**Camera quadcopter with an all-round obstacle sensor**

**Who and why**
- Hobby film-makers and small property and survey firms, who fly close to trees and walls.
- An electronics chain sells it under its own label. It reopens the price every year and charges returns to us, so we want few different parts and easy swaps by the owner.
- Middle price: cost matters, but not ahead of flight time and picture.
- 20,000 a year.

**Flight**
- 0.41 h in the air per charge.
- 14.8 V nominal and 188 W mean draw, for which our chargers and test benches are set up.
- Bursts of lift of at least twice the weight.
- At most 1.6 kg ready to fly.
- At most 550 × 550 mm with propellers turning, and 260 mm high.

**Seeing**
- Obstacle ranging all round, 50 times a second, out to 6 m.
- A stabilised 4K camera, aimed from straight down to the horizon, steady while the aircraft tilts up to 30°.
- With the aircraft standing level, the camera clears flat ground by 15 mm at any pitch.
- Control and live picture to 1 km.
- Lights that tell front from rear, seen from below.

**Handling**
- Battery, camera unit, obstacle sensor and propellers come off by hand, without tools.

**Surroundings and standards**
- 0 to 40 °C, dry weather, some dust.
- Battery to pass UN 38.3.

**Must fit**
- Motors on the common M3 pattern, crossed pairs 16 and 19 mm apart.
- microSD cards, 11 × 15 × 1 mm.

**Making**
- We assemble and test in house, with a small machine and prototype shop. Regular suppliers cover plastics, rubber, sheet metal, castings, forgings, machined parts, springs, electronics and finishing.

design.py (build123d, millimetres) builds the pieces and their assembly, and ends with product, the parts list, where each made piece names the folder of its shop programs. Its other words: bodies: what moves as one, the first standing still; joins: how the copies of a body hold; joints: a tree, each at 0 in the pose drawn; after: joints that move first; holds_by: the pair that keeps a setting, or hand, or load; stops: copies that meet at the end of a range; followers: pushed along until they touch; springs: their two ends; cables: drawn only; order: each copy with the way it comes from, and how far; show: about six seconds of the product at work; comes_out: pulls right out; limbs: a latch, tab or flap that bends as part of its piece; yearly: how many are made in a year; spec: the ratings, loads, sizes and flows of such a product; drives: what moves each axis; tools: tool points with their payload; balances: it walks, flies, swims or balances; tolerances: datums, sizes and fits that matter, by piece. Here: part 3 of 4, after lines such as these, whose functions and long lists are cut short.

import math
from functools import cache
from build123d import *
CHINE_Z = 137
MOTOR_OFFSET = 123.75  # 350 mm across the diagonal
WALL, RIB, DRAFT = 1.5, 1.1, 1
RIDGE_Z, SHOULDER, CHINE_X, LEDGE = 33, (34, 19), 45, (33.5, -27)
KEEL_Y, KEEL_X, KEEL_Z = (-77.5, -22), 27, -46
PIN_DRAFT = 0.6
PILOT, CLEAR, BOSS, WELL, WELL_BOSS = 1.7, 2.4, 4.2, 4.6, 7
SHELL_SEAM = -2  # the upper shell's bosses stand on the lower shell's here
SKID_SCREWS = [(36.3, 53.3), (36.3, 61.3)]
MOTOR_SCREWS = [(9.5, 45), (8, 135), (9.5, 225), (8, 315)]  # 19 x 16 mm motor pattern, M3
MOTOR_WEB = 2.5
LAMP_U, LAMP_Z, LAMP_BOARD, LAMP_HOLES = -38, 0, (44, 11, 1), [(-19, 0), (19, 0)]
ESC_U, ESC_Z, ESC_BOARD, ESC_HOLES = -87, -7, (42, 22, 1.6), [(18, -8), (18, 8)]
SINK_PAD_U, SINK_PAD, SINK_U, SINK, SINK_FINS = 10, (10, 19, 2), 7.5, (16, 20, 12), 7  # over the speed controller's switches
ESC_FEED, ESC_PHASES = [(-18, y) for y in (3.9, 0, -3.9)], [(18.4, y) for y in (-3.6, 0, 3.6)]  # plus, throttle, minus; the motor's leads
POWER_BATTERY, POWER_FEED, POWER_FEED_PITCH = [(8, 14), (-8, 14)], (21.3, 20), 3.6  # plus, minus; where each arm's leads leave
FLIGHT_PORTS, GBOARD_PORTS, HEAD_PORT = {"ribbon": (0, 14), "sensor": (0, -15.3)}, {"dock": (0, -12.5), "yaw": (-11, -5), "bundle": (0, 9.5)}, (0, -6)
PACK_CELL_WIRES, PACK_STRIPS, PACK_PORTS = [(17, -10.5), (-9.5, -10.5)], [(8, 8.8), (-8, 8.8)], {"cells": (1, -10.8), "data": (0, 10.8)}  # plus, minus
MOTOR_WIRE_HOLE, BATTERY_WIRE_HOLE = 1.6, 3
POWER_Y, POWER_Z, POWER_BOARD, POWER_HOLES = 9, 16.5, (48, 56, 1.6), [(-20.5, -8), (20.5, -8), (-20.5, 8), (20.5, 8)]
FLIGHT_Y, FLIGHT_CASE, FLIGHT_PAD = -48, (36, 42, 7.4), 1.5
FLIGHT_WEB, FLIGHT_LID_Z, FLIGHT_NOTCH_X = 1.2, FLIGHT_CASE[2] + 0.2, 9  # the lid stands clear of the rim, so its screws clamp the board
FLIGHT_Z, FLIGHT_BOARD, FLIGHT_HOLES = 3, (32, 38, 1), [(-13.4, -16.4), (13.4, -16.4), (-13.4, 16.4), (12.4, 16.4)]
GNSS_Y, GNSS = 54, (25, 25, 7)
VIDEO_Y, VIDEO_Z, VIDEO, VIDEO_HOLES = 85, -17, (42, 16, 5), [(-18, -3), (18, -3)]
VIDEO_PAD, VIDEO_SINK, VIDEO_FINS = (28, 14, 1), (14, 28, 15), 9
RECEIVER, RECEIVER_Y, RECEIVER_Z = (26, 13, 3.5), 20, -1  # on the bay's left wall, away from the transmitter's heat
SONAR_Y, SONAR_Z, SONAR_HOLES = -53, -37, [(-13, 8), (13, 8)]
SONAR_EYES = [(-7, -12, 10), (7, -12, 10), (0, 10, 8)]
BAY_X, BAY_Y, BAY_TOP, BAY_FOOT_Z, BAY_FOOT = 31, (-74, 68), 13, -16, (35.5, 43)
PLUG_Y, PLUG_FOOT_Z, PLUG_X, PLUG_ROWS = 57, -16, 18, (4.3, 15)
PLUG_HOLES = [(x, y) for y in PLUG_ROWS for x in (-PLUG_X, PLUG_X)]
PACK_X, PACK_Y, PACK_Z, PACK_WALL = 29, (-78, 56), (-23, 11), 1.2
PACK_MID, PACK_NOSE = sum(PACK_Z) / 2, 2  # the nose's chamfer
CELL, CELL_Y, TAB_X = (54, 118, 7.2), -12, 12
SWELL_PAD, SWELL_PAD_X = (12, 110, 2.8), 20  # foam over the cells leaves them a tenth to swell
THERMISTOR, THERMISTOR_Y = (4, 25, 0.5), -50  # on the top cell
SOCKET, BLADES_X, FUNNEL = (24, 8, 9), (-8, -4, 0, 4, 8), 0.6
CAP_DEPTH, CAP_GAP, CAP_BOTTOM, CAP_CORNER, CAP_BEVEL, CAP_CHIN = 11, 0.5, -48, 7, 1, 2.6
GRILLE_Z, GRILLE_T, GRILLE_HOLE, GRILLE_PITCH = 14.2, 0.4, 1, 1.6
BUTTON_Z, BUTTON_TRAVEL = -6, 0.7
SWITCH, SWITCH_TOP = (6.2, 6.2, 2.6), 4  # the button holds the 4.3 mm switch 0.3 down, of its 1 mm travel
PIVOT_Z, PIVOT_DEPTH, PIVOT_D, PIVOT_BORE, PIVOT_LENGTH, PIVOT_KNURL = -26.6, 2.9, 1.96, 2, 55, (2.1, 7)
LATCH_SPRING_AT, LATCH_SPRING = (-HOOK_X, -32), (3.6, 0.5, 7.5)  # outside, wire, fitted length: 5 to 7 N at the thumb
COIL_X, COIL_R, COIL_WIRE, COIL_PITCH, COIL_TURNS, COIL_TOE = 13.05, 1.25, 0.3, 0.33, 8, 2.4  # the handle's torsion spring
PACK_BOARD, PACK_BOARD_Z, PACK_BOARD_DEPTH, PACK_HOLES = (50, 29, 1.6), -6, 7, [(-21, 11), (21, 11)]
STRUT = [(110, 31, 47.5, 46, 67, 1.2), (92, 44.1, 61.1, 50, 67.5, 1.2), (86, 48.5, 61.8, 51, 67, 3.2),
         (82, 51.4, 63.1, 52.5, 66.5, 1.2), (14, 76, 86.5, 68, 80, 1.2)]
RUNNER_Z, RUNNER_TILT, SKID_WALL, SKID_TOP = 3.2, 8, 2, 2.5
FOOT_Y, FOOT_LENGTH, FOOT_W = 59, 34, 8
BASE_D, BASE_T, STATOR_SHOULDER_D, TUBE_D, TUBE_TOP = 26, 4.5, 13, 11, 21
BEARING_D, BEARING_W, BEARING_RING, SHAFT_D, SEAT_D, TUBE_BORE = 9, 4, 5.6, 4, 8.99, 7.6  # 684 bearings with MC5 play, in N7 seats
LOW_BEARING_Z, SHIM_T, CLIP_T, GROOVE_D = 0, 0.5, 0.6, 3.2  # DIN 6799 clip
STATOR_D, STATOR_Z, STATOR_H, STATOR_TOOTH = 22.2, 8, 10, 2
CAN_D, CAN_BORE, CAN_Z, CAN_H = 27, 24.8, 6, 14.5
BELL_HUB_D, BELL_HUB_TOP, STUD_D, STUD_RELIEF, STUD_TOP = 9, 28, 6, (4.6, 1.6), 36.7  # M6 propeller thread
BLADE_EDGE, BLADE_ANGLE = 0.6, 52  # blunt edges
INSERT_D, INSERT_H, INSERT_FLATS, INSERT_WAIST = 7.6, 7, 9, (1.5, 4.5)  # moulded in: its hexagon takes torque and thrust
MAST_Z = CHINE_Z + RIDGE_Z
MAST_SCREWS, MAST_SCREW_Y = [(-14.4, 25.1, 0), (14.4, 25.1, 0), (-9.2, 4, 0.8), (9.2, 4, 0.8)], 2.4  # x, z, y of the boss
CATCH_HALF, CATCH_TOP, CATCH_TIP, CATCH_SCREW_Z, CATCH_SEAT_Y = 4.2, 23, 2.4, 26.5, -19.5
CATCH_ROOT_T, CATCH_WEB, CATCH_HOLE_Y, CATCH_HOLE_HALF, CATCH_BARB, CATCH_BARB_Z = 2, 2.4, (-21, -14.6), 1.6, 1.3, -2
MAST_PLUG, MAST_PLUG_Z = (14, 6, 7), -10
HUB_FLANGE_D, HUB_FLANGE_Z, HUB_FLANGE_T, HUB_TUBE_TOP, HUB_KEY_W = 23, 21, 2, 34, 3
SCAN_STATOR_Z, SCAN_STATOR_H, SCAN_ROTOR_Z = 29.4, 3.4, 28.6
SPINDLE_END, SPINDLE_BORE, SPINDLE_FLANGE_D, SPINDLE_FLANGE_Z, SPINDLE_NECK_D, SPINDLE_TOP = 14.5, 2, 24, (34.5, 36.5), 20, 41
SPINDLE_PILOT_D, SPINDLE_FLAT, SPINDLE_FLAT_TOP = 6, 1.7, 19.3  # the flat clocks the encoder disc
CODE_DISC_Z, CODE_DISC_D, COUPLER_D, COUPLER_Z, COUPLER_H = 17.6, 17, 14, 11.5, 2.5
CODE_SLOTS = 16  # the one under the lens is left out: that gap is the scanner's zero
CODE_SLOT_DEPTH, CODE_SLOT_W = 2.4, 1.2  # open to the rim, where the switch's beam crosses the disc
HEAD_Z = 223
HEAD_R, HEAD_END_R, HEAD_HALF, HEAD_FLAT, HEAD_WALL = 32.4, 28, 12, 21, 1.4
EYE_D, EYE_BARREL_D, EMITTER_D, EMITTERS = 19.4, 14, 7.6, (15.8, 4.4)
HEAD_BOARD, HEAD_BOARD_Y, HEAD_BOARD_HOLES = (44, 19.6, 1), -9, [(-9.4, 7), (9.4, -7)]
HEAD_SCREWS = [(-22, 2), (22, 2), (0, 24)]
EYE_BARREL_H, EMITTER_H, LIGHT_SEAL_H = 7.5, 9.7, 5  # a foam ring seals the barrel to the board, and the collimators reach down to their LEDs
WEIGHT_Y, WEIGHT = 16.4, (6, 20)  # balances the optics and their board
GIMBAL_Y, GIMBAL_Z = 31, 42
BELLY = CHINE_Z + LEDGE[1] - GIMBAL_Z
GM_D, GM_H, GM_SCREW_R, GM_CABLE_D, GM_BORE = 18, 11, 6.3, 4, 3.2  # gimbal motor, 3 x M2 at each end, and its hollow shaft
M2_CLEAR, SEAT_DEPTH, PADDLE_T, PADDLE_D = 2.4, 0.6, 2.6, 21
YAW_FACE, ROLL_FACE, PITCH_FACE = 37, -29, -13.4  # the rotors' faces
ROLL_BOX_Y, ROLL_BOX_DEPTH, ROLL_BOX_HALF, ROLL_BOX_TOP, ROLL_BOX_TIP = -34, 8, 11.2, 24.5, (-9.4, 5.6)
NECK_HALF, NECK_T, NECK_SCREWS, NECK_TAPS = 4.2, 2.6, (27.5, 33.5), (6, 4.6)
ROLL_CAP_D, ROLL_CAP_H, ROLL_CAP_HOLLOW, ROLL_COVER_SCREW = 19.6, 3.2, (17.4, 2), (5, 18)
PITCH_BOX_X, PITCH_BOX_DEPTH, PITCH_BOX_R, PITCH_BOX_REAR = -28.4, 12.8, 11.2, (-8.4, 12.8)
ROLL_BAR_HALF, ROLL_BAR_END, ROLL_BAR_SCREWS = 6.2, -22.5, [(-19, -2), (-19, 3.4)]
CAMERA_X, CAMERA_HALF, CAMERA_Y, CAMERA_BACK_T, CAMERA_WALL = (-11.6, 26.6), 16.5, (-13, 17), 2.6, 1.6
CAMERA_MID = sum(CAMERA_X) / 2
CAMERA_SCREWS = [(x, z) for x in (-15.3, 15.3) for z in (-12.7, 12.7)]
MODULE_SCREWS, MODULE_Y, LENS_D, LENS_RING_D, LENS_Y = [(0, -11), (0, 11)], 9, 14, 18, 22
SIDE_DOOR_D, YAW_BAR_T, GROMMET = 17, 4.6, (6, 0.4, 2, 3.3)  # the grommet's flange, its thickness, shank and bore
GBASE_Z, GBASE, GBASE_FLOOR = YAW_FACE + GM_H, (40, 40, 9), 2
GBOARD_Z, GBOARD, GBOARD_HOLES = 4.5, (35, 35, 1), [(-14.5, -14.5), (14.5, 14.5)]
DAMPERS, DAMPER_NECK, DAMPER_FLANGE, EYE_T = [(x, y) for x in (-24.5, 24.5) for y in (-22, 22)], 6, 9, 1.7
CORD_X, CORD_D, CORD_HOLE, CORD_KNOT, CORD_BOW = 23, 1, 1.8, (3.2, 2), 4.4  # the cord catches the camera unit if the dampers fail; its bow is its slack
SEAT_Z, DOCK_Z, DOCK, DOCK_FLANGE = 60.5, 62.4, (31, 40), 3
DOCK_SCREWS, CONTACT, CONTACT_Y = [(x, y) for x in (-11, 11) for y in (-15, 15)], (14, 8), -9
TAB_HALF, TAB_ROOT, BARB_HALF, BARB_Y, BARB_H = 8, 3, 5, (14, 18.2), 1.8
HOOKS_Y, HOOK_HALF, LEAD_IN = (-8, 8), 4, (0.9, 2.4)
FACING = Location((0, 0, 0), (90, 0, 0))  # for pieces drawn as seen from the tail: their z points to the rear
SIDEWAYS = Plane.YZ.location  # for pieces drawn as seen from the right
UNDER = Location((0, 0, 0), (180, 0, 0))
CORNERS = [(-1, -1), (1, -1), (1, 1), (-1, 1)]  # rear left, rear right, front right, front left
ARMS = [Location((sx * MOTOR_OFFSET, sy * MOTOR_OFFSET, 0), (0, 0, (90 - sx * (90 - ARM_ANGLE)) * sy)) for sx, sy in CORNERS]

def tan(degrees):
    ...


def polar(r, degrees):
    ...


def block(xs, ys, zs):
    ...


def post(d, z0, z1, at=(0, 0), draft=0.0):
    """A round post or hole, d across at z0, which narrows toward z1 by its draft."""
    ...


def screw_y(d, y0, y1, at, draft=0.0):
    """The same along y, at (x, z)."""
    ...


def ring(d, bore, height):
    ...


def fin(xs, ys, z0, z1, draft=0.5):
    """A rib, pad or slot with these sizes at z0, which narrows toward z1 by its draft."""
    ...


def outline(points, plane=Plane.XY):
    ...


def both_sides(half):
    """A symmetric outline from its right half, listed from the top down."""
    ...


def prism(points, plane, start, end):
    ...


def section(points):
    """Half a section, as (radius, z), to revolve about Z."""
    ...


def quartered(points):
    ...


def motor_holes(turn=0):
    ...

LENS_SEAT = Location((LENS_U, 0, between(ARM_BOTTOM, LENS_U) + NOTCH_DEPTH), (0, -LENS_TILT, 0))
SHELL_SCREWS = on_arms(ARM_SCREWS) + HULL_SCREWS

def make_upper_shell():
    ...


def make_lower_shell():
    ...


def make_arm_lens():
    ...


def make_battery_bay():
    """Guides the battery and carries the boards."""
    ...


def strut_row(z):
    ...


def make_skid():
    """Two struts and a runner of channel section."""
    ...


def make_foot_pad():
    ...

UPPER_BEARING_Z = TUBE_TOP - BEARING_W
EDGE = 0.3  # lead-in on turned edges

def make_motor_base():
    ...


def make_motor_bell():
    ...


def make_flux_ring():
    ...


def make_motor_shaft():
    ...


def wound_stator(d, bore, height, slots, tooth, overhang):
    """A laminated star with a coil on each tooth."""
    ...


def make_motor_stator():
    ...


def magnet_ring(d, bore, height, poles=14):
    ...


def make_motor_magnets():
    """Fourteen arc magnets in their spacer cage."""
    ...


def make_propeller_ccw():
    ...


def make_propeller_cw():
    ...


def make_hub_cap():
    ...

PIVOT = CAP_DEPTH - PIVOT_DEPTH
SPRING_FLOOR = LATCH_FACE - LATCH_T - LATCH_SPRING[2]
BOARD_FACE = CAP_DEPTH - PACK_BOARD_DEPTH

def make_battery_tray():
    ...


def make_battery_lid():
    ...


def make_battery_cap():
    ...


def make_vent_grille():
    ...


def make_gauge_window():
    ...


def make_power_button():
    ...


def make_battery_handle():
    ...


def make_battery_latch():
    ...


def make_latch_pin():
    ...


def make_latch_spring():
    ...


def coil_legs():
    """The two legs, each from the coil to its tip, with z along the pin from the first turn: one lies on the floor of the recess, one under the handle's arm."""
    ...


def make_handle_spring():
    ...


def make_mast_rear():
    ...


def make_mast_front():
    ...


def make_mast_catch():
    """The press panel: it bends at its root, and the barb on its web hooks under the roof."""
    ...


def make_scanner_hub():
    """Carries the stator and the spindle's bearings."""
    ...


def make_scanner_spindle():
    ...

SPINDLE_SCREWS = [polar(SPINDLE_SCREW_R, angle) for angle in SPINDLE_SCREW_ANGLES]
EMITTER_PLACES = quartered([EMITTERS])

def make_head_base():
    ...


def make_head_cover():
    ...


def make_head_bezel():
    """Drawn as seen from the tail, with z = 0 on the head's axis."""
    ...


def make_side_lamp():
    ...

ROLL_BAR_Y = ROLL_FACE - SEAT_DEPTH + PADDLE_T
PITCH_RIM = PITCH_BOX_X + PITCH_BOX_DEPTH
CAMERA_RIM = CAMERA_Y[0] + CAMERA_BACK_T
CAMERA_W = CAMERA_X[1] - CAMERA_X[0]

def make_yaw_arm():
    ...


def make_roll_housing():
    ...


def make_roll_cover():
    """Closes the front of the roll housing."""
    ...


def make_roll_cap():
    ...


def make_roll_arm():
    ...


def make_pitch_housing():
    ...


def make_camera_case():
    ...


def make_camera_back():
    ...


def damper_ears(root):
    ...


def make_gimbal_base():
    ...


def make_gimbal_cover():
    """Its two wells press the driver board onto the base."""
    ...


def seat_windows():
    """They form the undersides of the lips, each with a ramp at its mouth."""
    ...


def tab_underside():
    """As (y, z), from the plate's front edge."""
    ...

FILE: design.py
def make_gimbal_seat():
    """Slides onto the dock from the front until its tab clicks."""
    x, end, lip = DOCK[0] / 2, DOCK[1] / 2, DOCK_Z - SEAT_Z + 1.7
    barb = [(BARB_Y[0], EYE_T), (BARB_Y[1], EYE_T), (BARB_Y[1], EYE_T + BARB_H), (BARB_Y[1] - 0.6, EYE_T + BARB_H)]
    paddle = [*tab_underside(), *[(y + lap, z + EYE_T) for (y, z), lap in zip(tab_underside(), (0, 0.7, 0.7, 0))][::-1]]
    rear, (rise, run) = -end - 1.6, LEAD_IN
    with BuildPart() as part:
        with BuildSketch():
            RectangleRounded(2 * (x + DOCK_FLANGE + 2.6), 2 * (end + 1.6), 3)
            add(damper_ears(0.7))
            with Locations((0, TAB_ROOT + end)), GridLocations(2 * TAB_HALF + 1.6, 0, 2, 1):
                SlotOverall(2 * end, 1.6, rotation=90, mode=Mode.SUBTRACT)
            with Locations((CORD_X, 0)):
                Circle(CORD_HOLE / 2, mode=Mode.SUBTRACT)
            with Locations((0, CONTACT_Y)):
                Rectangle(CONTACT[0] + 0.1, CONTACT[1] + 0.1, mode=Mode.SUBTRACT)
        extrude(amount=EYE_T)
        add([fin((s * (x + 0.4), s * (x + DOCK_FLANGE + 2)), (y - HOOK_HALF, y + HOOK_HALF), EYE_T, lip + 1.5, DRAFT) for s in (-1, 1) for y in HOOKS_Y])
        add(seat_windows(), mode=Mode.SUBTRACT)
        for s in (-1, 1):  # the lips' corners lead the dock in from the side
            add([prism([(s * x, y - HOOK_HALF - 0.1), (s * (x + 2), y - HOOK_HALF - 0.1), (s * x, y - 0.5)], Plane.XY, lip - 0.1, lip + 2) for y in HOOKS_Y], mode=Mode.SUBTRACT)
        add(prism([(rear, EYE_T - rise), (rear + run, EYE_T), (rear, EYE_T)], Plane.YZ, -x - DOCK_FLANGE, x + DOCK_FLANGE), mode=Mode.SUBTRACT)
        add([block((s * (TAB_HALF + 2.4), s * (x + 1)), (end, end + 1.6), (EYE_T, EYE_T + 2.5)) for s in (-1, 1)])
        add([prism(barb, Plane.YZ, -BARB_HALF, BARB_HALF), prism(paddle, Plane.YZ, -TAB_HALF, TAB_HALF)])
    return part.part


def make_gimbal_dock():
    """The quick mount's rails under the belly."""
    (w, length), h, (rise, run) = DOCK, BELLY - DOCK_Z, LEAD_IN
    edge, end = w / 2 + DOCK_FLANGE, length / 2
    with BuildPart() as part:
        extrude(outline(both_sides([(edge - 2, end), (edge, end - 5), (edge, 1 - end), (edge - 1, -end)])), amount=WALL, dir=(0, 0, 1))
        add([prism([(end, WALL - rise), (end, WALL), (end - run, WALL)], Plane.YZ, s * w / 2, s * edge) for s in (-1, 1)], mode=Mode.SUBTRACT)  # the rails' lead-in
        add(fin((-w / 2, w / 2), (-length / 2, length / 2), WALL, h, DRAFT))
        add(fin((1.4 - w / 2, w / 2 - 1.4), (1.4 - length / 2, length / 2 - 1.4), h, WALL, DRAFT), mode=Mode.SUBTRACT)
        add([post(BOSS, h, 1, p, -DRAFT) for p in DOCK_SCREWS])
        add([post(PILOT, h, 0, p, PIN_DRAFT) for p in DOCK_SCREWS], mode=Mode.SUBTRACT)
        with BuildSketch():
            with Locations((0, CONTACT_Y)):
                Rectangle(CONTACT[0] + 0.1, CONTACT[1] + 0.1)
            with Locations((0, sum(BARB_Y) / 2)):
                Rectangle(2 * BARB_HALF + 1, BARB_Y[1] - BARB_Y[0] + 0.4)
        extrude(amount=WALL, mode=Mode.SUBTRACT)
    return part.part


# ---------------------------------------------------------------- flight controller's case and the bare boards
def flight_notches():
    return [fin((-FLIGHT_NOTCH_X, FLIGHT_NOTCH_X), (s * 17, s * 23), FLIGHT_CASE[2], FLIGHT_Z + 1, DRAFT) for s in (-1, 1)]


def flight_wells():
    return [post(WELL - 0.4, FLIGHT_Z - FLIGHT_WEB, -1, p, -PIN_DRAFT) for p in FLIGHT_HOLES]


def make_flight_case():
    w, length, h = FLIGHT_CASE
    with BuildPart() as part:
        with BuildSketch(Plane.XY.offset(h)):
            RectangleRounded(w, length, 3)
        extrude(amount=-h, taper=DRAFT)
        with BuildSketch(Plane.XY.offset(h)):
            RectangleRounded(w - 2.2, length - 2.2, 1.9)
        extrude(amount=1.1 - h, taper=DRAFT, mode=Mode.SUBTRACT)
        for x, y in FLIGHT_HOLES:  # a seat for the board in each corner
            wide, long = w / 2 - abs(x) + 2.4, length / 2 - abs(y) + 2.4
            with BuildSketch(Plane.XY.offset(1)), Locations((math.copysign(w / 2 - 0.8 - wide / 2, x), math.copysign(length / 2 - 0.8 - long / 2, y))):
                RectangleRounded(wide, long, 2.2)
            extrude(amount=FLIGHT_Z - 1)
        add([*flight_notches(), *flight_wells(), *[post(CLEAR, 0, FLIGHT_Z, p) for p in FLIGHT_HOLES]], mode=Mode.SUBTRACT)
    return part.part


def make_flight_lid():
    """Its posts clamp the board; it is open over the ribbon's socket, whose lock is worked from above."""
    (w, length, _), h, board = FLIGHT_CASE, FLIGHT_LID_Z, FLIGHT_Z + FLIGHT_BOARD[2]
    with BuildPart() as part:
        with BuildSketch(Plane.XY.offset(h)):
            RectangleRounded(w, length, 3)
            with Locations((0, length / 2)):
                RectangleRounded(2 * FLIGHT_NOTCH_X, length - 2 * FLIGHT_PORTS["ribbon"][1] + 8, 2, mode=Mode.SUBTRACT)
        extrude(amount=1.1)
        add([post(BOSS, h + 0.5, board, p, DRAFT) for p in FLIGHT_HOLES])
        add([post(PILOT, board, h + 0.3, p, PIN_DRAFT) for p in FLIGHT_HOLES], mode=Mode.SUBTRACT)
    return part.part


BOARD_CORNER, BOARD_HOLE = 2, 2.2


def bare_board(size, holes, motor_wires=(), battery_wires=()):
    with BuildPart() as part:
        with BuildSketch():
            RectangleRounded(size[0], size[1], BOARD_CORNER)
            for places, d in ((holes, BOARD_HOLE), (motor_wires, MOTOR_WIRE_HOLE), (battery_wires, BATTERY_WIRE_HOLE)):
                for place in places:
                    with Locations(place):
                        Circle(d / 2, mode=Mode.SUBTRACT)
        extrude(amount=size[2])
    return part.part


def feed_pads(sx, sy):
    """Plus, throttle and minus of one arm, on the power board."""
    return [(sx * POWER_FEED[0], sy * POWER_FEED[1] + sx * k * POWER_FEED_PITCH) for k in (1, 0, -1)]


def make_power_board():
    return bare_board(POWER_BOARD, POWER_HOLES, [p for corner in CORNERS for p in feed_pads(*corner)[::2]], POWER_BATTERY)


def make_flight_board():
    return bare_board(FLIGHT_BOARD, FLIGHT_HOLES)


def make_speed_controller_board():
    return bare_board(ESC_BOARD, ESC_HOLES, [*ESC_FEED[::2], *ESC_PHASES])


def make_lamp_board():
    return bare_board(LAMP_BOARD, LAMP_HOLES)


def make_battery_board():
    return bare_board(PACK_BOARD, PACK_HOLES, battery_wires=PACK_CELL_WIRES)


def make_gimbal_board():
    return bare_board(GBOARD, GBOARD_HOLES)


def make_head_board():
    return bare_board(HEAD_BOARD, HEAD_BOARD_HOLES)


# ---------------------------------------------------------------- bought parts
def turned(points):
    with BuildPart() as part:
        revolve(section(points), Axis.Z)
    return part.part


def boxes(solids, holes=()):
    with BuildPart() as part:
        add(solids)
        if holes:
            add(holes, mode=Mode.SUBTRACT)
    return part.part


def centred(size, z=0.0, at=(0, 0)):
    return block((at[0] - size[0] / 2, at[0] + size[0] / 2), (at[1] - size[1] / 2, at[1] + size[1] / 2), (z, z + size[2]))


def pan_screw(d, length, head_d, head_h, tip, point):
    with BuildPart() as part:
        revolve(section([(0, -length), (tip / 2, -length), (d / 2, point - length), (d / 2, 0), (head_d / 2, 0), (head_d / 2, head_h * 0.5), (head_d / 3, head_h), (0, head_h)]), Axis.Z)
        with BuildSketch(Plane.XY.offset(head_h)):
            Rectangle(d, d / 4)
            Rectangle(d / 4, d)
        extrude(amount=-head_h / 2, mode=Mode.SUBTRACT)
    return part.part


def make_tapping_screw(d, length):
    return pan_screw(d, length, 1.9 * d, 0.83 * d, 0.4, 0.8 * d)


def make_machine_screw(d, length):
    return pan_screw(d, length, min(2 * d, 5.6), 0.8 * d, 0.75 * d, 0.12 * d)


def make_dowel(d, length):
    return turned([(0, 0), (0.4 * d, 0), (d / 2, d / 10), (d / 2, length - d / 10), (0.4 * d, length), (0, length)])


def make_bearing_outer():
    return ring(BEARING_D, BEARING_RING + 0.2, BEARING_W)


def make_bearing_inner():
    return ring(BEARING_RING, SHAFT_D, BEARING_W)


def make_shim():
    return ring(BEARING_RING - 0.1, SHAFT_D + 0.05, SHIM_T)


def make_e_clip():
    return boxes(ring(7, GROOVE_D, CLIP_T), [block((0, 4), (-1.3, 1.3), (0, 1))])


def make_hub_insert():
    with BuildPart() as part:
        add(post(INSERT_D, 0, INSERT_H))
        with BuildSketch(Plane.XY.offset(INSERT_WAIST[0])):
            RegularPolygon(INSERT_FLATS / 2, 6, major_radius=False)
        extrude(amount=INSERT_WAIST[1] - INSERT_WAIST[0])
        add(post(STUD_D, 0, INSERT_H), mode=Mode.SUBTRACT)  # M6
    return part.part


def make_cell():
    with BuildPart() as part:
        with BuildSketch(Plane.XZ):
            with Locations((0, CELL[2] / 2)):
                RectangleRounded(CELL[0], CELL[2], 2)
        extrude(amount=CELL[1] / 2, both=True)
        add([block((x - 5, x + 5), (-CELL[1] / 2 - 3, 0), (CELL[2] / 2 - 0.15, CELL[2] / 2 + 0.15)) for x in (-TAB_X, TAB_X)])
    return part.part


def make_swell_pad():
    return boxes(centred(SWELL_PAD))


def make_thermistor():
    return boxes(centred(THERMISTOR))


def funnel(xs, ys, z):
    """The lead-in of a slot that opens upward at z."""
    return fin(xs, ys, z - FUNNEL, z, -45)


def pointed(xs, ys, z0, z1):
    """A blade that stands on z0, with a chamfered tip at z1."""
    shoulder = z1 + math.copysign(1, z0 - z1)
    return block(xs, ys, (z0, shoulder)).fuse(fin(xs, ys, shoulder, z1, 20))


def make_battery_socket():
    """Its origin is the middle of its mating face."""
    w, length, h = SOCKET
    flanges = [block((-w / 2 - 1.5, w / 2 + 1.5), ys, (-h / 2 - 1.2, h / 2 + 1.2)) for ys in ((-1, 0), (-3.6, -2.4))]
    return boxes([block((-w / 2, w / 2), (-length, 0), (-h / 2, h / 2)), *flanges], [Rot(-90, 0, 0) * slot for x in BLADES_X for slot in (
        block((x - 0.7, x + 0.7), (-3.2, 3.2), (-5.5, 0)), funnel((x - 0.7, x + 0.7), (-3.2, 3.2), 0))])


def make_battery_plug():
    w, length, h = SOCKET
    foot = PLUG_FOOT_Z - PACK_MID
    blades = [Rot(-90, 0, 0) * pointed((x - 0.5, x + 0.5), (-2.5, 2.5), 1, -5) for x in BLADES_X]
    sole = block((-PLUG_X - 3, PLUG_X + 3), (PLUG_ROWS[0] - 3, PLUG_ROWS[1] + 3), (foot, foot + WALL))
    gussets = [prism([(length, foot), (PLUG_ROWS[1] + 3, foot), (PLUG_ROWS[1] + 3, foot + WALL), (length, 0)], Plane.YZ, s * (w / 2 - 1.5), s * w / 2) for s in (-1, 1)]
    return boxes([block((-w / 2, w / 2), (0, length), (foot, h / 2)), sole, *gussets, *blades], [post(CLEAR, foot, 0, p) for p in PLUG_HOLES])


def make_tact_switch():
    return boxes(centred(SWITCH), [post(3, 1.2, SWITCH_TOP)])


def make_switch_plunger():
    return boxes(post(2.9, 1.2 + BUTTON_TRAVEL, SWITCH_TOP))


def make_gnss_module():
    return boxes([centred((GNSS[0], GNSS[1], 3)), centred((GNSS[0] - 3, GNSS[1] - 3, GNSS[2] - 3), 3)])


def make_gnss_shield():
    return boxes(centred((GNSS[0] + 7, GNSS[1] + 2, 0.4)))


def make_video_module():
    w, length, h = VIDEO
    return boxes([centred((w, length, 1.2)), centred((w - 12, length - 2, h))], [post(CLEAR, 0, 2, p) for p in VIDEO_HOLES])


def make_receiver():
    length, width, h = RECEIVER
    return boxes([centred((length, width, 1)), centred((length - 8, width - 2, h))])


def make_compass():
    return boxes([centred((6, 16, 0.8)), centred((3, 3, 1.8))])


def make_aerial():
    return boxes(centred((6, 32, 0.6)))


def make_downward_sensor():
    low = KEEL_Z + 0.4 - SONAR_Z
    return boxes([centred((32, 36, 1.2), 0, (0, -1)), centred((18, 20, 3.2)), *[post(d, 0, low, (x, y)) for x, y, d in SONAR_EYES]], [post(CLEAR, 0, 2, p) for p in SONAR_HOLES])


def make_thermal_pad(size):
    return boxes(centred(size))


def make_heat_sink(size, fins):
    (length, width, h), thick = size, 0.8
    pitch = (width - thick) / (fins - 1)
    return boxes([centred((length, width, 1.2)), *[centred((length, thick, h), 0, (0, (k - fins // 2) * pitch)) for k in range(fins)]])


def make_flight_pad():
    return boxes(centred((FLIGHT_CASE[0] - 4, FLIGHT_CASE[1] - 4, FLIGHT_PAD)))


MAST_SOCKET_H = RIDGE_Z + MAST_PLUG_Z - POWER_Z - POWER_BOARD[2]


def make_mast_socket():
    return boxes(centred((MAST_PLUG[0], MAST_PLUG[1] - 1, MAST_SOCKET_H)), [centred((11.4, 2.4, 4), MAST_SOCKET_H - 3.5), funnel((-5.7, 5.7), (-1.2, 1.2), MAST_SOCKET_H)])


def make_mast_plug():
    """Its bracket is clamped between the mast's lower bosses."""
    (x, z, gap), (w, length, h) = MAST_SCREWS[-1], MAST_PLUG
    bracket = block((-x - 0.9, x + 0.9), (-gap, gap), (MAST_PLUG_Z + 2, z + 2.6))
    return boxes([centred((w, length, h), MAST_PLUG_Z + 0.2), pointed((-5.5, 5.5), (-1, 1), MAST_PLUG_Z + 1, MAST_PLUG_Z - 3), bracket], [screw_y(CLEAR, -2, 2, (s * x, z)) for s in (-1, 1)])


def make_scanner_stator():
    return wound_stator(STATOR_D, TUBE_D + 0.02, SCAN_STATOR_H, 12, STATOR_TOOTH, 0.8)


def make_scanner_rotor():
    with BuildPart() as part:
        add(ring(CAN_D, CAN_BORE, SPINDLE_FLANGE_Z[1] - SCAN_ROTOR_Z))
        add(magnet_ring(CAN_BORE + 0.2, STATOR_D + 0.6, SCAN_STATOR_H + 1.6))
        with Locations((0, 0, SPINDLE_FLANGE_Z[0] - SCAN_ROTOR_Z)):
            add(ring(CAN_D, SPINDLE_FLANGE_D + 0.04, SPINDLE_FLANGE_Z[1] - SPINDLE_FLANGE_Z[0]))
    return part.part


def make_code_disc():
    with BuildPart() as part:
        with BuildSketch():
            Circle(CODE_DISC_D / 2)
            with PolarLocations(CODE_DISC_D / 2, CODE_SLOTS - 1, 360 / CODE_SLOTS - 90, 360 - 360 / CODE_SLOTS):
                Rectangle(2 * CODE_SLOT_DEPTH, CODE_SLOT_W, mode=Mode.SUBTRACT)
        extrude(amount=0.5)
        add(post(7, 0, 1.5))
        add(post(SHAFT_D + 0.04, 0, 1.5) - block((-3, 3), (-3, -SPINDLE_FLAT - 0.02), (-1, 2)), mode=Mode.SUBTRACT)
    return part.part


def make_optical_switch():
    return boxes(block((-3.5, 3.5), (5.8, 10), (COUPLER_Z, 20.4)), [block((-4, 4), (0, 9), (CODE_DISC_Z - 0.5, CODE_DISC_Z + 1)), block((-4, 4), (0, 7.4), (0, CODE_DISC_Z - 0.4))])


def make_coupler_half():
    return boxes(ring(COUPLER_D, SHAFT_D + 0.04, COUPLER_H), [Pos(0, 0, -0.6) * ring(COUPLER_D - 2.4, 7, 1)])


def make_receiver_lens():
    r, barrel = EYE_D / 2, EYE_BARREL_D / 2
    return turned([(barrel - 2, -EYE_BARREL_H), (barrel, -EYE_BARREL_H), (barrel, 0), (r, 0), (r, 1.3), (r - 0.5, 1.7), (r - 1.6, 1.7), (r - 1.8, 1.2), (r - 3, 1.2), (barrel - 0.8, 0.6), (barrel - 0.8, -1), (barrel - 2, -1)])


def make_light_seal():
    """At its free height: the board's screws squeeze it to 3.5."""
    return ring(EYE_BARREL_D, EYE_BARREL_D - 4, LIGHT_SEAL_H)


def make_receiver_glass():
    with BuildPart() as part:
        with BuildSketch(Plane.XZ):
            with BuildLine():
                Polyline((0, 1.8), (0, -1), (EYE_BARREL_D / 2 - 0.83, -1), (EYE_BARREL_D / 2 - 0.83, 0.4))
                RadiusArc((EYE_BARREL_D / 2 - 0.83, 0.4), (0, 1.8), -14.4)
            make_face()
        revolve(axis=Axis.Z)
    return part.part


def make_emitter_lens():
    r = EMITTER_D / 2
    return turned([(0, -EMITTER_H), (r - 1.6, -EMITTER_H), (r - 0.75, -2), (r - 0.75, 0), (r, 0), (r, 0.9), (r - 0.7, 0.9), (r - 1.1, 0.3), (r - 1.8, 0.3), (1, 0.8), (0, 0.95)])


GM_BASE, GM_BEARINGS, GM_TOP = 3, (1.9, 5.8), 8.5  # heights in the gimbal motor


def make_gimbal_stator():
    """Base with the angle sensor, bearing tube and wound stack."""
    with BuildPart() as part:
        add([post(GM_D, 0, GM_BASE), post(8.6, 0, GM_TOP - 0.2)])
        with Locations((0, 0, GM_BASE + 1.2)):
            add(wound_stator(14.6, 7.4, 3.3, 9, 1.4, 0.6))
        add([post(7, GM_BEARINGS[0], GM_H), post(5, 0, GM_H), block((-GM_BORE / 2, GM_BORE / 2), (0, -GM_D), (0, 1.8)), *[post(2, 0, GM_BASE, p) for p in motor_holes(90)]], mode=Mode.SUBTRACT)
    return part.part

def make_gimbal_rotor():
    """Bell with its magnets and hollow shaft."""
    bore, shaft = GM_BORE / 2, GM_CABLE_D / 2 - 0.02
    with BuildPart() as part:
        revolve(section([(bore, GM_BEARINGS[0]), (shaft, GM_BEARINGS[0]), (shaft, GM_TOP), (7.55, GM_TOP), (7.55, GM_BASE + 0.4), (GM_D / 2, GM_BASE + 0.4), (GM_D / 2, GM_H - EDGE),
                         (GM_D / 2 - EDGE, GM_H), (bore + 0.4, GM_H), (bore, GM_H - 1.5)]), Axis.Z)
        add([post(2, GM_TOP, GM_H, p) for p in motor_holes(90)], mode=Mode.SUBTRACT)
    return part.part


def make_gimbal_bearing():
    return boxes(ring(7, GM_CABLE_D, 2.5), [Pos(0, 0, z) * ring(6.2, 4.8, 0.3) for z in (0, 2.2)])


def make_grommet():
    (flange, lip, shank, bore), r = GROMMET, GM_CABLE_D / 2 + 0.27
    return turned([(bore / 2, -shank), (r, -shank), (r, 0), (flange / 2, 0), (flange / 2, lip), (bore / 2 + 0.3, lip), (bore / 2, 0)])


def make_damper():
    gap, neck, flange = SEAT_Z - GBASE_Z, DAMPER_NECK / 2, DAMPER_FLANGE / 2
    lower = [(1.5, -1.3), (flange - 0.8, -1.3), (flange, 0), (neck, 0), (neck, EYE_T), (flange - 0.5, EYE_T), (flange + 0.4, EYE_T + 2), (flange + 0.9, EYE_T + 4.2)]
    mirrored = lambda points: [(r, gap + EYE_T - z) for r, z in points[::-1]]
    inside = [(flange - 0.6, EYE_T + 4.2), (1.5, EYE_T + 1)]
    return turned([*lower, *mirrored(lower), *mirrored(inside), *inside])


def make_pad_connector():
    return boxes([centred((*CONTACT, WALL)), centred((CONTACT[0] + 2, CONTACT[1] + 2, 1.5), WALL)])


def make_spring_connector():
    fingers = [centred((0.8, 2, DOCK_Z - SEAT_Z - 1), 1, (x, y)) for x in (-5, -3, -1, 1, 3, 5) for y in (-2, 2)]
    return boxes([centred((*CONTACT, EYE_T - 0.2)), centred((CONTACT[0] + 2, CONTACT[1] + 2, 0.7), -0.7), *fingers])


def make_camera_module():
    """Drawn as seen from the tail, with z = 0 on the front of its sensor board. Its microSD slot (a card of 11 x 15 x 1) faces the side opening."""
    reach, mouth = MODULE_Y - LENS_Y + 0.5, CAMERA_W / 2 - 4
    holder, slot = (block((0, mouth), (-w / 2, w / 2), (MODULE_Y - t / 2, MODULE_Y + t / 2)) for w, t in ((13, 2), (11.2, 1.1)))
    return boxes([centred((18, 27, 1)), centred((22, 16, 14), 1), holder, post(LENS_D, 0, reach)], [slot, post(LENS_D - 3, reach, reach + 1.5), *[post(M2_CLEAR, 0, 1, p) for p in MODULE_SCREWS]])


def make_camera_glass():
    return turned([(0, 0), (LENS_D / 2 - 1.53, 0), (LENS_D / 2 - 1.53, -1), (3, -1.5), (0, -1.7)])


def make_blanking_plug():
    r = SIDE_DOOR_D / 2
    return turned([(0, 0.6), (r + 0.4, 0.6), (r + 0.7, 0.2), (r, 0.2), (r, -2), (r + 0.3, -2.1), (r - 0.4, -2.9), (r - 1.4, -2.9), (r - 1.4, -0.6), (0, -0.6)])


# ---------------------------------------------------------------- places
FRAME = Pos(0, 0, CHINE_Z)
MOTORS = [FRAME * arm for arm in ARMS]
CCW, CW = [0, 2], [1, 3]  # seen from above; the anticlockwise ones have right-hand threads
BLADES_AT = [Location((sx * MOTOR_OFFSET, sy * MOTOR_OFFSET, CHINE_Z), (0, 0, -BLADE_ANGLE * sx * sy)) for sx, sy in CORNERS]
SKIDS = [Rot(0, 0, 0), Rot(0, 0, 180)]
PACK = FRAME * Pos(0, 0, PACK_MID)
CAP = FRAME * Pos(0, PACK_Y[0], 0) * FACING
MAST_AT, HEAD = Pos(0, 0, MAST_Z), Pos(0, 0, HEAD_Z)
BEZEL = HEAD * FACING
GIMBAL = Pos(0, GIMBAL_Y, GIMBAL_Z)
GIMBAL_BASE = GIMBAL * Pos(0, 0, GBASE_Z)
ROLL_BOX = GIMBAL * Pos(0, ROLL_BOX_Y, 0) * FACING
ROLL_BAR = GIMBAL * Pos(0, ROLL_BAR_Y, 0) * FACING
PITCH_BOX = GIMBAL * Pos(PITCH_RIM, 0, 0) * SIDEWAYS
CAMERA = GIMBAL * Pos(CAMERA_MID, CAMERA_RIM, 0) * FACING
GIMBAL_MOTORS = [GIMBAL_BASE * UNDER, GIMBAL * Pos(0, ROLL_FACE - GM_H, 0) * Rot(-90, 0, 0), GIMBAL * Pos(PITCH_FACE - GM_H, 0, 0) * SIDEWAYS * Rot(0, 0, -90)]
FLIGHT = FRAME * Pos(0, FLIGHT_Y, BAY_TOP + FLIGHT_PAD)
POWER = FRAME * Pos(0, POWER_Y, POWER_Z)
RECEIVER_AT = FRAME * Pos(-BAY_X - (BAY_TOP - RECEIVER_Z) * tan(DRAFT), RECEIVER_Y, RECEIVER_Z) * Rot(0, DRAFT - 90, 0) * Rot(0, 0, 90)
COIL = CAP * Pos(COIL_X, PIVOT_Z, PIVOT) * SIDEWAYS
BEARING_TUBES = [*[(m, LOW_BEARING_Z, UPPER_BEARING_Z) for m in MOTORS], (MAST_AT, HUB_FLANGE_Z, HUB_TUBE_TOP - BEARING_W)]
AERIAL_Z, ESC_TOP, CELL_FLOOR = 55, ESC_Z + ESC_BOARD[2], PACK_Z[0] + PACK_WALL
GROMMETS = [GIMBAL_BASE * Pos(0, 0, GBASE_FLOOR), *[m * Pos(0, 0, GM_H + grip) for m, grip in zip(GIMBAL_MOTORS, (PADDLE_T - SEAT_DEPTH, PADDLE_T - SEAT_DEPTH, 4.04))]]


def at(frame, points, z, turn=Location()):
    return [frame * Pos(x, y, z) * turn for x, y in points]


def strut_place(side):
    """On the floor of the channel in the right skid's front (1) or rear (-1) strut."""
    low, high = (Vector(row[2] - 1.2 * SKID_WALL, side * (row[3] + row[4]) / 2, row[0]) for row in (strut_row(AERIAL_Z - 10), strut_row(AERIAL_Z + 10)))
    inward = (high - low).cross(Vector(0, 1, 0))
    return Plane((low + high) / 2, x_dir=(high - low).cross(inward), z_dir=inward).location


if __name__ == "__main__":
    tapping, long_tapping, skid_screw = make_tapping_screw(2, 6), make_tapping_screw(2, 8), make_tapping_screw(2.6, 8)
    m2x4, m2x6, m3x6 = make_machine_screw(2, 4), make_machine_screw(2, 6), make_machine_screw(3, 6)
    lens, lamp_board, controller, skid, pad, aerial = make_arm_lens(), make_lamp_board(), make_speed_controller_board(), make_skid(), make_foot_pad(), make_aerial()
    base, stator, bell, flux_ring, magnets, shaft = make_motor_base(), make_motor_stator(), make_motor_bell(), make_flux_ring(), make_motor_magnets(), make_motor_shaft()
    outer_ring, inner_ring, shim, clip = make_bearing_outer(), make_bearing_inner(), make_shim(), make_e_clip()
    propeller_ccw, propeller_cw, insert, hub_cap, cell = make_propeller_ccw(), make_propeller_cw(), make_hub_insert(), make_hub_cap(), make_cell()
    side_lamp, emitter, coupler, damper = make_side_lamp(), make_emitter_lens(), make_coupler_half(), make_damper()
    thermal_pad, heat_sink, swell_pad, grommet = make_thermal_pad(SINK_PAD), make_heat_sink(SINK, SINK_FINS), make_swell_pad(), make_grommet()
    gimbal_stator, gimbal_rotor, gimbal_bearing = make_gimbal_stator(), make_gimbal_rotor(), make_gimbal_bearing()
    assembly = Compound(children=[
        FRAME * make_lower_shell(),  # Lower shell-1
        FRAME * make_upper_shell(),  # Upper shell-1
        *[p * tapping for p in at(FRAME, SHELL_SCREWS, SHELL_SEAM - WALL, UNDER)],  # Shell screw
        *[m * LENS_SEAT * lens for m in MOTORS[:2]],  # Green lens
        *[m * LENS_SEAT * lens for m in MOTORS[2:]],  # Red lens
        *[m * Pos(LAMP_U, 0, LAMP_Z) * lamp_board for m in MOTORS],  # Lamp board
        *[p * tapping for m in MOTORS for p in at(m * Pos(LAMP_U, 0, LAMP_Z), LAMP_HOLES, LAMP_BOARD[2])],  # Lamp screw
        *[m * Pos(ESC_U, 0, ESC_Z) * controller for m in MOTORS],  # Speed controller board
        *[p * tapping for m in MOTORS for p in at(m * Pos(ESC_U, 0, ESC_Z), ESC_HOLES, ESC_BOARD[2])],  # Controller screw
        *[m * Pos(ESC_U + SINK_PAD_U, 0, ESC_TOP) * thermal_pad for m in MOTORS],  # Thermal pad
        *[m * Pos(ESC_U + SINK_U, 0, ESC_TOP + SINK_PAD[2]) * heat_sink for m in MOTORS],  # Heat sink
        *[s * skid for s in SKIDS],  # Skid
        *[s * Pos(strut_row(RUNNER_Z)[1], y, RUNNER_Z) * pad for s in SKIDS for y in (-FOOT_Y, FOOT_Y)],  # Foot pad
        *[p * skid_screw for p in at(Location(), quartered(SKID_SCREWS), STRUT[0][0] - SKID_TOP - 0.02, UNDER)],  # Skid screw
        *[s * strut_place(1) * aerial for s in SKIDS],  # Aerial
        SKIDS[1] * strut_place(-1) * make_compass(),  # Compass-1
        FRAME * make_battery_bay(),  # Battery bay-1
        *[p * tapping for p in at(FRAME, quartered([BAY_FOOT]), BAY_FOOT_Z + WALL)],  # Bay screw
        PACK * Pos(0, PLUG_Y, 0) * make_battery_plug(),  # Battery plug-1
        *[p * tapping for p in at(FRAME * Pos(0, PLUG_Y, 0), PLUG_HOLES, PLUG_FOOT_Z + WALL)],  # Plug screw
        POWER * make_power_board(),  # Power board-1
        FRAME * Pos(0, 0, POWER_Z + POWER_BOARD[2]) * make_mast_socket(),  # Mast socket-1
        *[p * tapping for p in at(POWER, POWER_HOLES, POWER_BOARD[2])],  # Power board screw
        FRAME * Pos(0, FLIGHT_Y, BAY_TOP) * make_flight_pad(),  # Damping pad-1
        FLIGHT * make_flight_case(),  # Flight controller case-1
        FLIGHT * Pos(0, 0, FLIGHT_Z) * make_flight_board(),  # Flight controller board-1
        FLIGHT * make_flight_lid(),  # Flight controller lid-1
        *[p * tapping for p in at(FLIGHT, FLIGHT_HOLES, FLIGHT_Z - FLIGHT_WEB, UNDER)],  # Flight controller screw
        FRAME * Pos(0, GNSS_Y, BAY_TOP) * make_gnss_shield(),  # Antenna shield-1
        FRAME * Pos(0, GNSS_Y, BAY_TOP + 0.4) * make_gnss_module(),  # Satellite module-1
        FRAME * Pos(0, VIDEO_Y, VIDEO_Z) * make_video_module(),  # Video transmitter-1
        *[p * tapping for p in at(FRAME * Pos(0, VIDEO_Y, VIDEO_Z), VIDEO_HOLES, 1.2)],  # Transmitter screw
        FRAME * Pos(0, VIDEO_Y, VIDEO_Z + VIDEO[2]) * make_thermal_pad(VIDEO_PAD),  # Transmitter pad-1
        FRAME * Pos(0, VIDEO_Y, VIDEO_Z + VIDEO[2] + VIDEO_PAD[2]) * Rot(0, 0, 90) * make_heat_sink(VIDEO_SINK, VIDEO_FINS),  # Transmitter heat sink-1
        RECEIVER_AT * make_receiver(),  # Radio receiver-1
        FRAME * Pos(0, SONAR_Y, SONAR_Z) * make_downward_sensor(),  # Downward sensor-1
        *[p * tapping for p in at(FRAME * Pos(0, SONAR_Y, SONAR_Z), SONAR_HOLES, 1.2)],  # Sensor screw
        # rotors
        *[m * base for m in MOTORS],  # Motor base
        *[m * Pos(0, 0, STATOR_Z) * stator for m in MOTORS],  # Motor stator
        *[p * m3x6 for m in MOTORS for p in at(m, [polar(*s) for s in MOTOR_SCREWS], -MOTOR_WEB, UNDER)],  # Motor screw
        *[m * Pos(0, 0, z) * outer_ring for m, *zs in BEARING_TUBES for z in zs],  # Bearing outer ring
        *[m * Pos(0, 0, z) * inner_ring for m, *zs in BEARING_TUBES for z in zs],  # Bearing inner ring
        *[m * Pos(0, 0, z) * shim for m, low, high in BEARING_TUBES for z in (low - SHIM_T, high + BEARING_W)],  # Shim
        *[m * Pos(0, 0, low - SHIM_T - CLIP_T) * clip for m, low, _ in BEARING_TUBES],  # E-clip
        *[BLADES_AT[k] * bell for k in CCW],  # Motor bell right-hand
        *[BLADES_AT[k] * bell for k in CW],  # Motor bell left-hand
        *[p * Pos(0, 0, CAN_Z) * flux_ring for p in BLADES_AT],  # Flux ring
        *[p * Pos(0, 0, STATOR_Z - 0.6) * magnets for p in BLADES_AT],  # Motor magnets
        *[p * shaft for p in BLADES_AT],  # Motor shaft
        *[BLADES_AT[k] * propeller_ccw for k in CCW],  # Propeller CCW
        *[BLADES_AT[k] * propeller_cw for k in CW],  # Propeller CW
        *[BLADES_AT[k] * Pos(0, 0, BELL_HUB_TOP) * insert for k in CCW],  # Hub insert right-hand
        *[BLADES_AT[k] * Pos(0, 0, BELL_HUB_TOP) * insert for k in CW],  # Hub insert left-hand
        *[p * hub_cap for p in BLADES_AT],  # Hub cap
        # battery
        PACK * make_battery_tray(),  # Battery tray-1
        PACK * make_battery_lid(),  # Battery lid-1
        *[FRAME * Pos(0, CELL_Y, CELL_FLOOR + k * CELL[2]) * cell for k in range(4)],  # Cell
        *[FRAME * Pos(x, CELL_Y, CELL_FLOOR + 4 * CELL[2]) * swell_pad for x in (-SWELL_PAD_X, SWELL_PAD_X)],  # Cell pad
        FRAME * Pos(0, THERMISTOR_Y, CELL_FLOOR + 4 * CELL[2]) * make_thermistor(),  # Cell thermistor-1
        PACK * Pos(0, PLUG_Y, 0) * make_battery_socket(),  # Battery socket-1
        CAP * make_battery_cap(),  # Battery cap-1
        CAP * Pos(0, 0, CAP_DEPTH - GRILLE_T) * make_vent_grille(),  # Vent grille-1
        CAP * make_gauge_window(),  # Gauge window-1
        CAP * make_power_button(),  # Power button-1
        CAP * Pos(0, PACK_BOARD_Z, BOARD_FACE - PACK_BOARD[2]) * make_battery_board(),  # Battery board-1
        CAP * Pos(0, BUTTON_Z, BOARD_FACE) * make_tact_switch(),  # Power switch-1
        CAP * Pos(0, BUTTON_Z, BOARD_FACE) * make_switch_plunger(),  # Switch plunger-1
        *[p * tapping for p in at(CAP * Pos(0, PACK_BOARD_Z, 0), PACK_HOLES, BOARD_FACE - PACK_BOARD[2], UNDER)],  # Battery board screw
        CAP * make_battery_handle(),  # Battery handle-1
        CAP * make_battery_latch(),  # Battery latch-1
        CAP * Pos(*LATCH_SPRING_AT, SPRING_FLOOR) * make_latch_spring(),  # Latch spring-1
        COIL * make_handle_spring(),  # Handle spring-1
        CAP * Pos(-PIVOT_LENGTH / 2, PIVOT_Z, PIVOT) * SIDEWAYS * make_latch_pin(),  # Latch pin-1
        # mast and scanner
        MAST_AT * make_mast_rear(),  # Mast rear-1
        MAST_AT * make_mast_front(),  # Mast front-1
        *[MAST_AT * Pos(x, MAST_SCREW_Y, z) * Rot(-90, 0, 0) * long_tapping for x, z, _ in MAST_SCREWS],  # Mast screw
        MAST_AT * make_mast_catch(),  # Mast catch-1
        MAST_AT * Pos(0, CATCH_SEAT_Y + CATCH_ROOT_T, CATCH_SCREW_Z) * Rot(-90, 0, 0) * tapping,  # Catch screw-1
        MAST_AT * make_mast_plug(),  # Mast plug-1
        MAST_AT * make_scanner_hub(),  # Scanner hub-1
        MAST_AT * Pos(0, 0, SCAN_STATOR_Z) * make_scanner_stator(),  # Scanner stator-1
        MAST_AT * Pos(0, 0, SCAN_ROTOR_Z) * make_scanner_rotor(),  # Scanner rotor-1
        MAST_AT * make_scanner_spindle(),  # Scanner spindle-1
        MAST_AT * Pos(0, 0, CODE_DISC_Z) * make_code_disc(),  # Encoder disc-1
        MAST_AT * make_optical_switch(),  # Encoder switch-1
        MAST_AT * Pos(0, 0, COUPLER_Z + COUPLER_H) * UNDER * coupler,  # Coupler stator-1
        MAST_AT * Pos(0, 0, SPINDLE_END) * coupler,  # Coupler rotor-1
        HEAD * make_head_base(),  # Head base-1
        HEAD * make_head_cover(),  # Head cover-1
        *[p * m2x6 for p in at(HEAD, SPINDLE_SCREWS, HEAD_WALL - HEAD_HALF)],  # Spindle screw
        *[p * tapping for p in at(HEAD, HEAD_SCREWS, -HEAD_WALL, UNDER)],  # Head screw
        *[HEAD * s * side_lamp for s in SKIDS],  # Side lamp
        HEAD * Pos(0, WEIGHT_Y, HEAD_WALL - HEAD_HALF) * make_dowel(*WEIGHT),  # Balance weight-1
        BEZEL * make_head_bezel(),  # Head bezel-1
        BEZEL * Pos(0, 0, HEAD_FLAT - 1) * make_receiver_lens(),  # Receiver lens barrel-1
        BEZEL * Pos(0, 0, HEAD_FLAT - 1) * make_receiver_glass(),  # Receiver lens glass-1
        *[p * emitter for p in at(BEZEL, EMITTER_PLACES, HEAD_FLAT - 1)],  # Emitter window
        BEZEL * Pos(0, 0, -HEAD_BOARD_Y) * make_light_seal(),  # Light seal-1
        BEZEL * Pos(0, 0, -HEAD_BOARD_Y - HEAD_BOARD[2]) * make_head_board(),  # Head board-1
        *[p * tapping for p in at(BEZEL, HEAD_BOARD_HOLES, -HEAD_BOARD_Y - HEAD_BOARD[2], UNDER)],  # Head board screw
        # gimbal
        GIMBAL * Pos(0, 0, DOCK_Z) * make_gimbal_dock(),  # Gimbal dock-1
        *[p * tapping for p in at(GIMBAL, DOCK_SCREWS, BELLY + WALL)],  # Dock screw
        GIMBAL * Pos(0, CONTACT_Y, DOCK_Z) * make_pad_connector(),  # Dock contacts-1
        GIMBAL * Pos(0, 0, SEAT_Z) * make_gimbal_seat(),  # Gimbal seat-1
        GIMBAL * Pos(0, CONTACT_Y, SEAT_Z) * make_spring_connector(),  # Seat contacts-1
        *[p * damper for p in at(GIMBAL_BASE, DAMPERS, 0)],  # Damper
        GIMBAL_BASE * make_gimbal_base(),  # Gimbal base-1
        GIMBAL_BASE * Pos(0, 0, GBOARD_Z) * make_gimbal_board(),  # Gimbal board-1
        GIMBAL_BASE * make_gimbal_cover(),  # Gimbal cover-1
        *[p * m2x6 for p in at(GIMBAL_BASE, GBOARD_HOLES, GBOARD_Z + GBOARD[2] + 1.4)],  # Gimbal cover screw
        *[m * gimbal_stator for m in GIMBAL_MOTORS],  # Gimbal motor stator
        *[m * gimbal_rotor for m in GIMBAL_MOTORS],  # Gimbal motor rotor
        *[m * Pos(0, 0, z) * gimbal_bearing for m in GIMBAL_MOTORS for z in GM_BEARINGS],  # Gimbal motor bearing
        *[p * m2x4 for m, grip in zip(GIMBAL_MOTORS, (GBASE_FLOOR, 1.5)) for p in at(m, motor_holes(90), -grip, UNDER)],  # Stator screw
        *[p * m2x6 for p in at(GIMBAL_MOTORS[2], motor_holes(90), PITCH_BOX_X - PITCH_FACE + GM_H, UNDER)],  # Pitch stator screw
        *[p * m2x4 for m in GIMBAL_MOTORS[:2] for p in at(m, motor_holes(90), GM_H + PADDLE_T - SEAT_DEPTH)],  # Rotor screw
        *[GIMBAL_MOTORS[2] * Pos(x, y, GM_H + 4.02 + y * tan(1)) * m2x6 for x, y in motor_holes(90)],  # Pitch rotor screw
        *[p * grommet for p in GROMMETS],  # Cable grommet
        GIMBAL * make_yaw_arm(),  # Yaw arm-1
        ROLL_BOX * make_roll_housing(),  # Roll housing-1
        *[p * m2x6 for p in at(ROLL_BOX, [(0, z) for z in NECK_SCREWS], ROLL_BOX_DEPTH)],  # Neck screw
        ROLL_BOX * make_roll_cover(),  # Roll cover-1
        ROLL_BOX * Pos(*ROLL_COVER_SCREW, -1.2) * UNDER * m2x4,  # Roll cover screw-1
        ROLL_BOX * Pos(0, 0, ROLL_BOX_DEPTH - 0.5) * make_roll_cap(),  # Roll cap-1
        ROLL_BAR * make_roll_arm(),  # Roll arm-1
        *[p * m2x6 for p in at(ROLL_BAR, ROLL_BAR_SCREWS, PADDLE_T)],  # Roll arm screw
        PITCH_BOX * make_pitch_housing(),  # Pitch housing-1
        CAMERA * make_camera_case(),  # Camera case-1
        CAMERA * make_camera_back(),  # Camera back-1
        *[p * m2x4 for p in at(CAMERA, CAMERA_SCREWS, CAMERA_BACK_T - 1.2)],  # Camera screw
        CAMERA * Pos(0, 0, CAMERA_RIM - MODULE_Y) * make_camera_module(),  # Camera module-1
        CAMERA * Pos(0, 0, CAMERA_RIM - LENS_Y + 2) * make_camera_glass(),  # Camera lens-1
        *[p * m2x4 for p in at(CAMERA, MODULE_SCREWS, CAMERA_RIM - MODULE_Y + 1)],  # Module screw
        CAMERA * Pos(CAMERA_W / 2 - 0.4, 0, CAMERA_RIM) * Rot(0, 1.5, 0) * SIDEWAYS * make_blanking_plug(),  # Camera plug-1
    ])


# ---------------------------------------------------------------- the product
def copies(name, *numbers):
    """Name-1 to Name-n, or the numbers from the first to the second."""
    first, last = numbers if len(numbers) > 1 else (1, numbers[0])
    return [f"{name}-{k}" for k in range(first, last + 1)]


def put(names, way=None, travel=40, **more):
    names = [names] if isinstance(names, str) else names
    return {"put": names, **({"from": way, "travel": travel} if way else {}), **more}


def spot(frame, *point):
    return [round(v, 2) for v in (frame * Pos(*point)).position]


def lead(d, colour, *runs):
    """A cable through runs of (body, frame, points), with its direction at each point."""
    stops = [(body, Vector(*spot(frame, *p))) for body, frame, points in runs for p in points]
    steps = [(b[1] - a[1]).normalized() for a, b in zip(stops, stops[1:])]
    ways = [(a + b).normalized() for a, b in zip([steps[0], *steps], [*steps, steps[-1]])]
    return {"d": d, "finish": f"{colour} rubber", "through": [[body, list(p), [round(v, 3) for v in way]] for (body, p), way in zip(stops, ways)]}


def cores(d, colours, step, *runs):
    """Leads that lie side by side, one step apart."""
    shifts = [Vector(step) * (k - (len(colours) - 1) / 2) for k in range(len(colours))]
    return [lead(d, colour, *[(body, frame * Pos(shift), points) for body, frame, points in runs]) for colour, shift in zip(colours, shifts)]


def made(folder, material, finish, **more):
    return {"folder": folder, "material": material, "finish": finish, **more}


def bought(name, material, finish, grams, **more):
    return {"bought": name, "material": material, "finish": finish, "grams": grams, **more}


def tapped(d, pitch, points, z0, z1, **more):
    return [{"male": False, "d": d, "pitch": pitch, "from": [x, y, z0], "to": [x, y, z1], **more} for x, y in points]


UP, DOWN, FORE, AFT, LEFT, RIGHT = [0, 0, 1], [0, 0, -1], [0, 1, 0], [0, -1, 0], [-1, 0, 0], [1, 0, 0]
BLACK, GREY, DARK_PAINT, GREEN = "#242426 plastic", "#323234 plastic", "#2c2c2c paint", "#46d21e plastic"
ROTORS = ["rear left rotor", "rear right rotor", "front right rotor", "front left rotor"]
BELLS = ["Motor bell right-hand-1", "Motor bell left-hand-1", "Motor bell right-hand-2", "Motor bell left-hand-2"]
PROPELLERS = ["Propeller CCW-1", "Propeller CW-1", "Propeller CCW-2", "Propeller CW-2"]
INSERTS = ["Hub insert right-hand-1", "Hub insert left-hand-1", "Hub insert right-hand-2", "Hub insert left-hand-2"]
LENSES = [*copies("Green lens", 2), *copies("Red lens", 2)]
STUD = {"male": True, "d": STUD_D, "pitch": 1, "from": [0, 0, STUD_TOP], "to": [0, 0, BELL_HUB_TOP + STUD_RELIEF[1]]}
GIMBAL_MOTOR = "brushless gimbal motor 1504, hollow shaft 4 x 3.2, two MR74 bearings, magnetic encoder, 12 V 0.4 A"
SCANNER_MOTOR = "frameless brushless outrunner motor 2203, 12 V 3 W"
ROTOR_MOTOR = "frameless brushless outrunner motor 2210, 12 slots 14 poles, 750 rpm/V, 14.8 V 14 A"
CAMERA_MODULE = "4K camera module, 1/2.3 inch, f/2.8, with recorder, microSD slot and inertial sensor, 5 V 2.5 W"
COUPLER = "rotary coupler 14 mm, inductive power 5 V 1 W and optical data"
BLADE_PAIR = "blade battery connector, 5 way, 60 A"
PLUG_MOUTH, PLUG_AXIS, RIBBON_MOUTH = 3, 1.4, 4.4  # where a lead leaves a board's socket
PAIR, TRIO, QUAD = ("red", "black"), ("red", "black", "white"), ("red", "black", "white", "green")  # from pin 1: supply, ground, signals
PHASES, RIBBON = ("red", "yellow", "black"), ("orange", "orange", "orange")
PLUS_LOOP = [(7.5, -76, -12), (8.5, -76.4, -3.5), (16, -76.4, 0.5), (23.5, -76.4, -4.5), (23, -76.6, -12.5)]
MINUS_LOOP = [(4, -75.8, -0.5), (-8, -76.2, 0.5), (-18, -76.4, -1), (-22, -76.4, -8), (-17.5, -76.6, -14.5)]
(FLOOR_LEG, ARM_LEG), COIL_WOUND = coil_legs()
POWER_TOP, TAB_Y = POWER_Z + POWER_BOARD[2], CELL_Y - CELL[1] / 2 - 3


def bearing_steps(k):
    """The two bearings of tube k, and the shim on the upper one."""
    return [put([f"Bearing outer ring-{2 * k - 1}", f"Bearing inner ring-{2 * k - 1}"], DOWN, 10), put([f"Bearing outer ring-{2 * k}", f"Bearing inner ring-{2 * k}"], UP, 10), put(f"Shim-{2 * k}", UP, 5)]


def motor_steps(k):
    outward = [round(v, 3) for v in Plane(ARMS[k - 1]).x_dir]
    return [{"group": f"bell {k}", "steps": [put(BELLS[k - 1]), put(f"Motor shaft-{k}", DOWN), put(f"Flux ring-{k}", DOWN), put(f"Motor magnets-{k}", DOWN)]},
            {"group": f"motor {k}", "steps": [put(f"Motor base-{k}"), *bearing_steps(k), put(f"Motor stator-{k}", UP), put(f"@bell {k}", UP), put(f"Shim-{2 * k - 1}", DOWN, 5),
                                              put(f"E-clip-{k}", [-v for v in outward], 20)]},
            {"group": f"propeller {k}", "steps": [put(INSERTS[k - 1]), put(PROPELLERS[k - 1], UP, 15), put(f"Hub cap-{k}", UP, 15)]}]


def gimbal_motor(k):
    return [f"Gimbal motor stator-{k}", f"Gimbal motor rotor-{k}", *copies("Gimbal motor bearing", 2 * k - 1, 2 * k)]
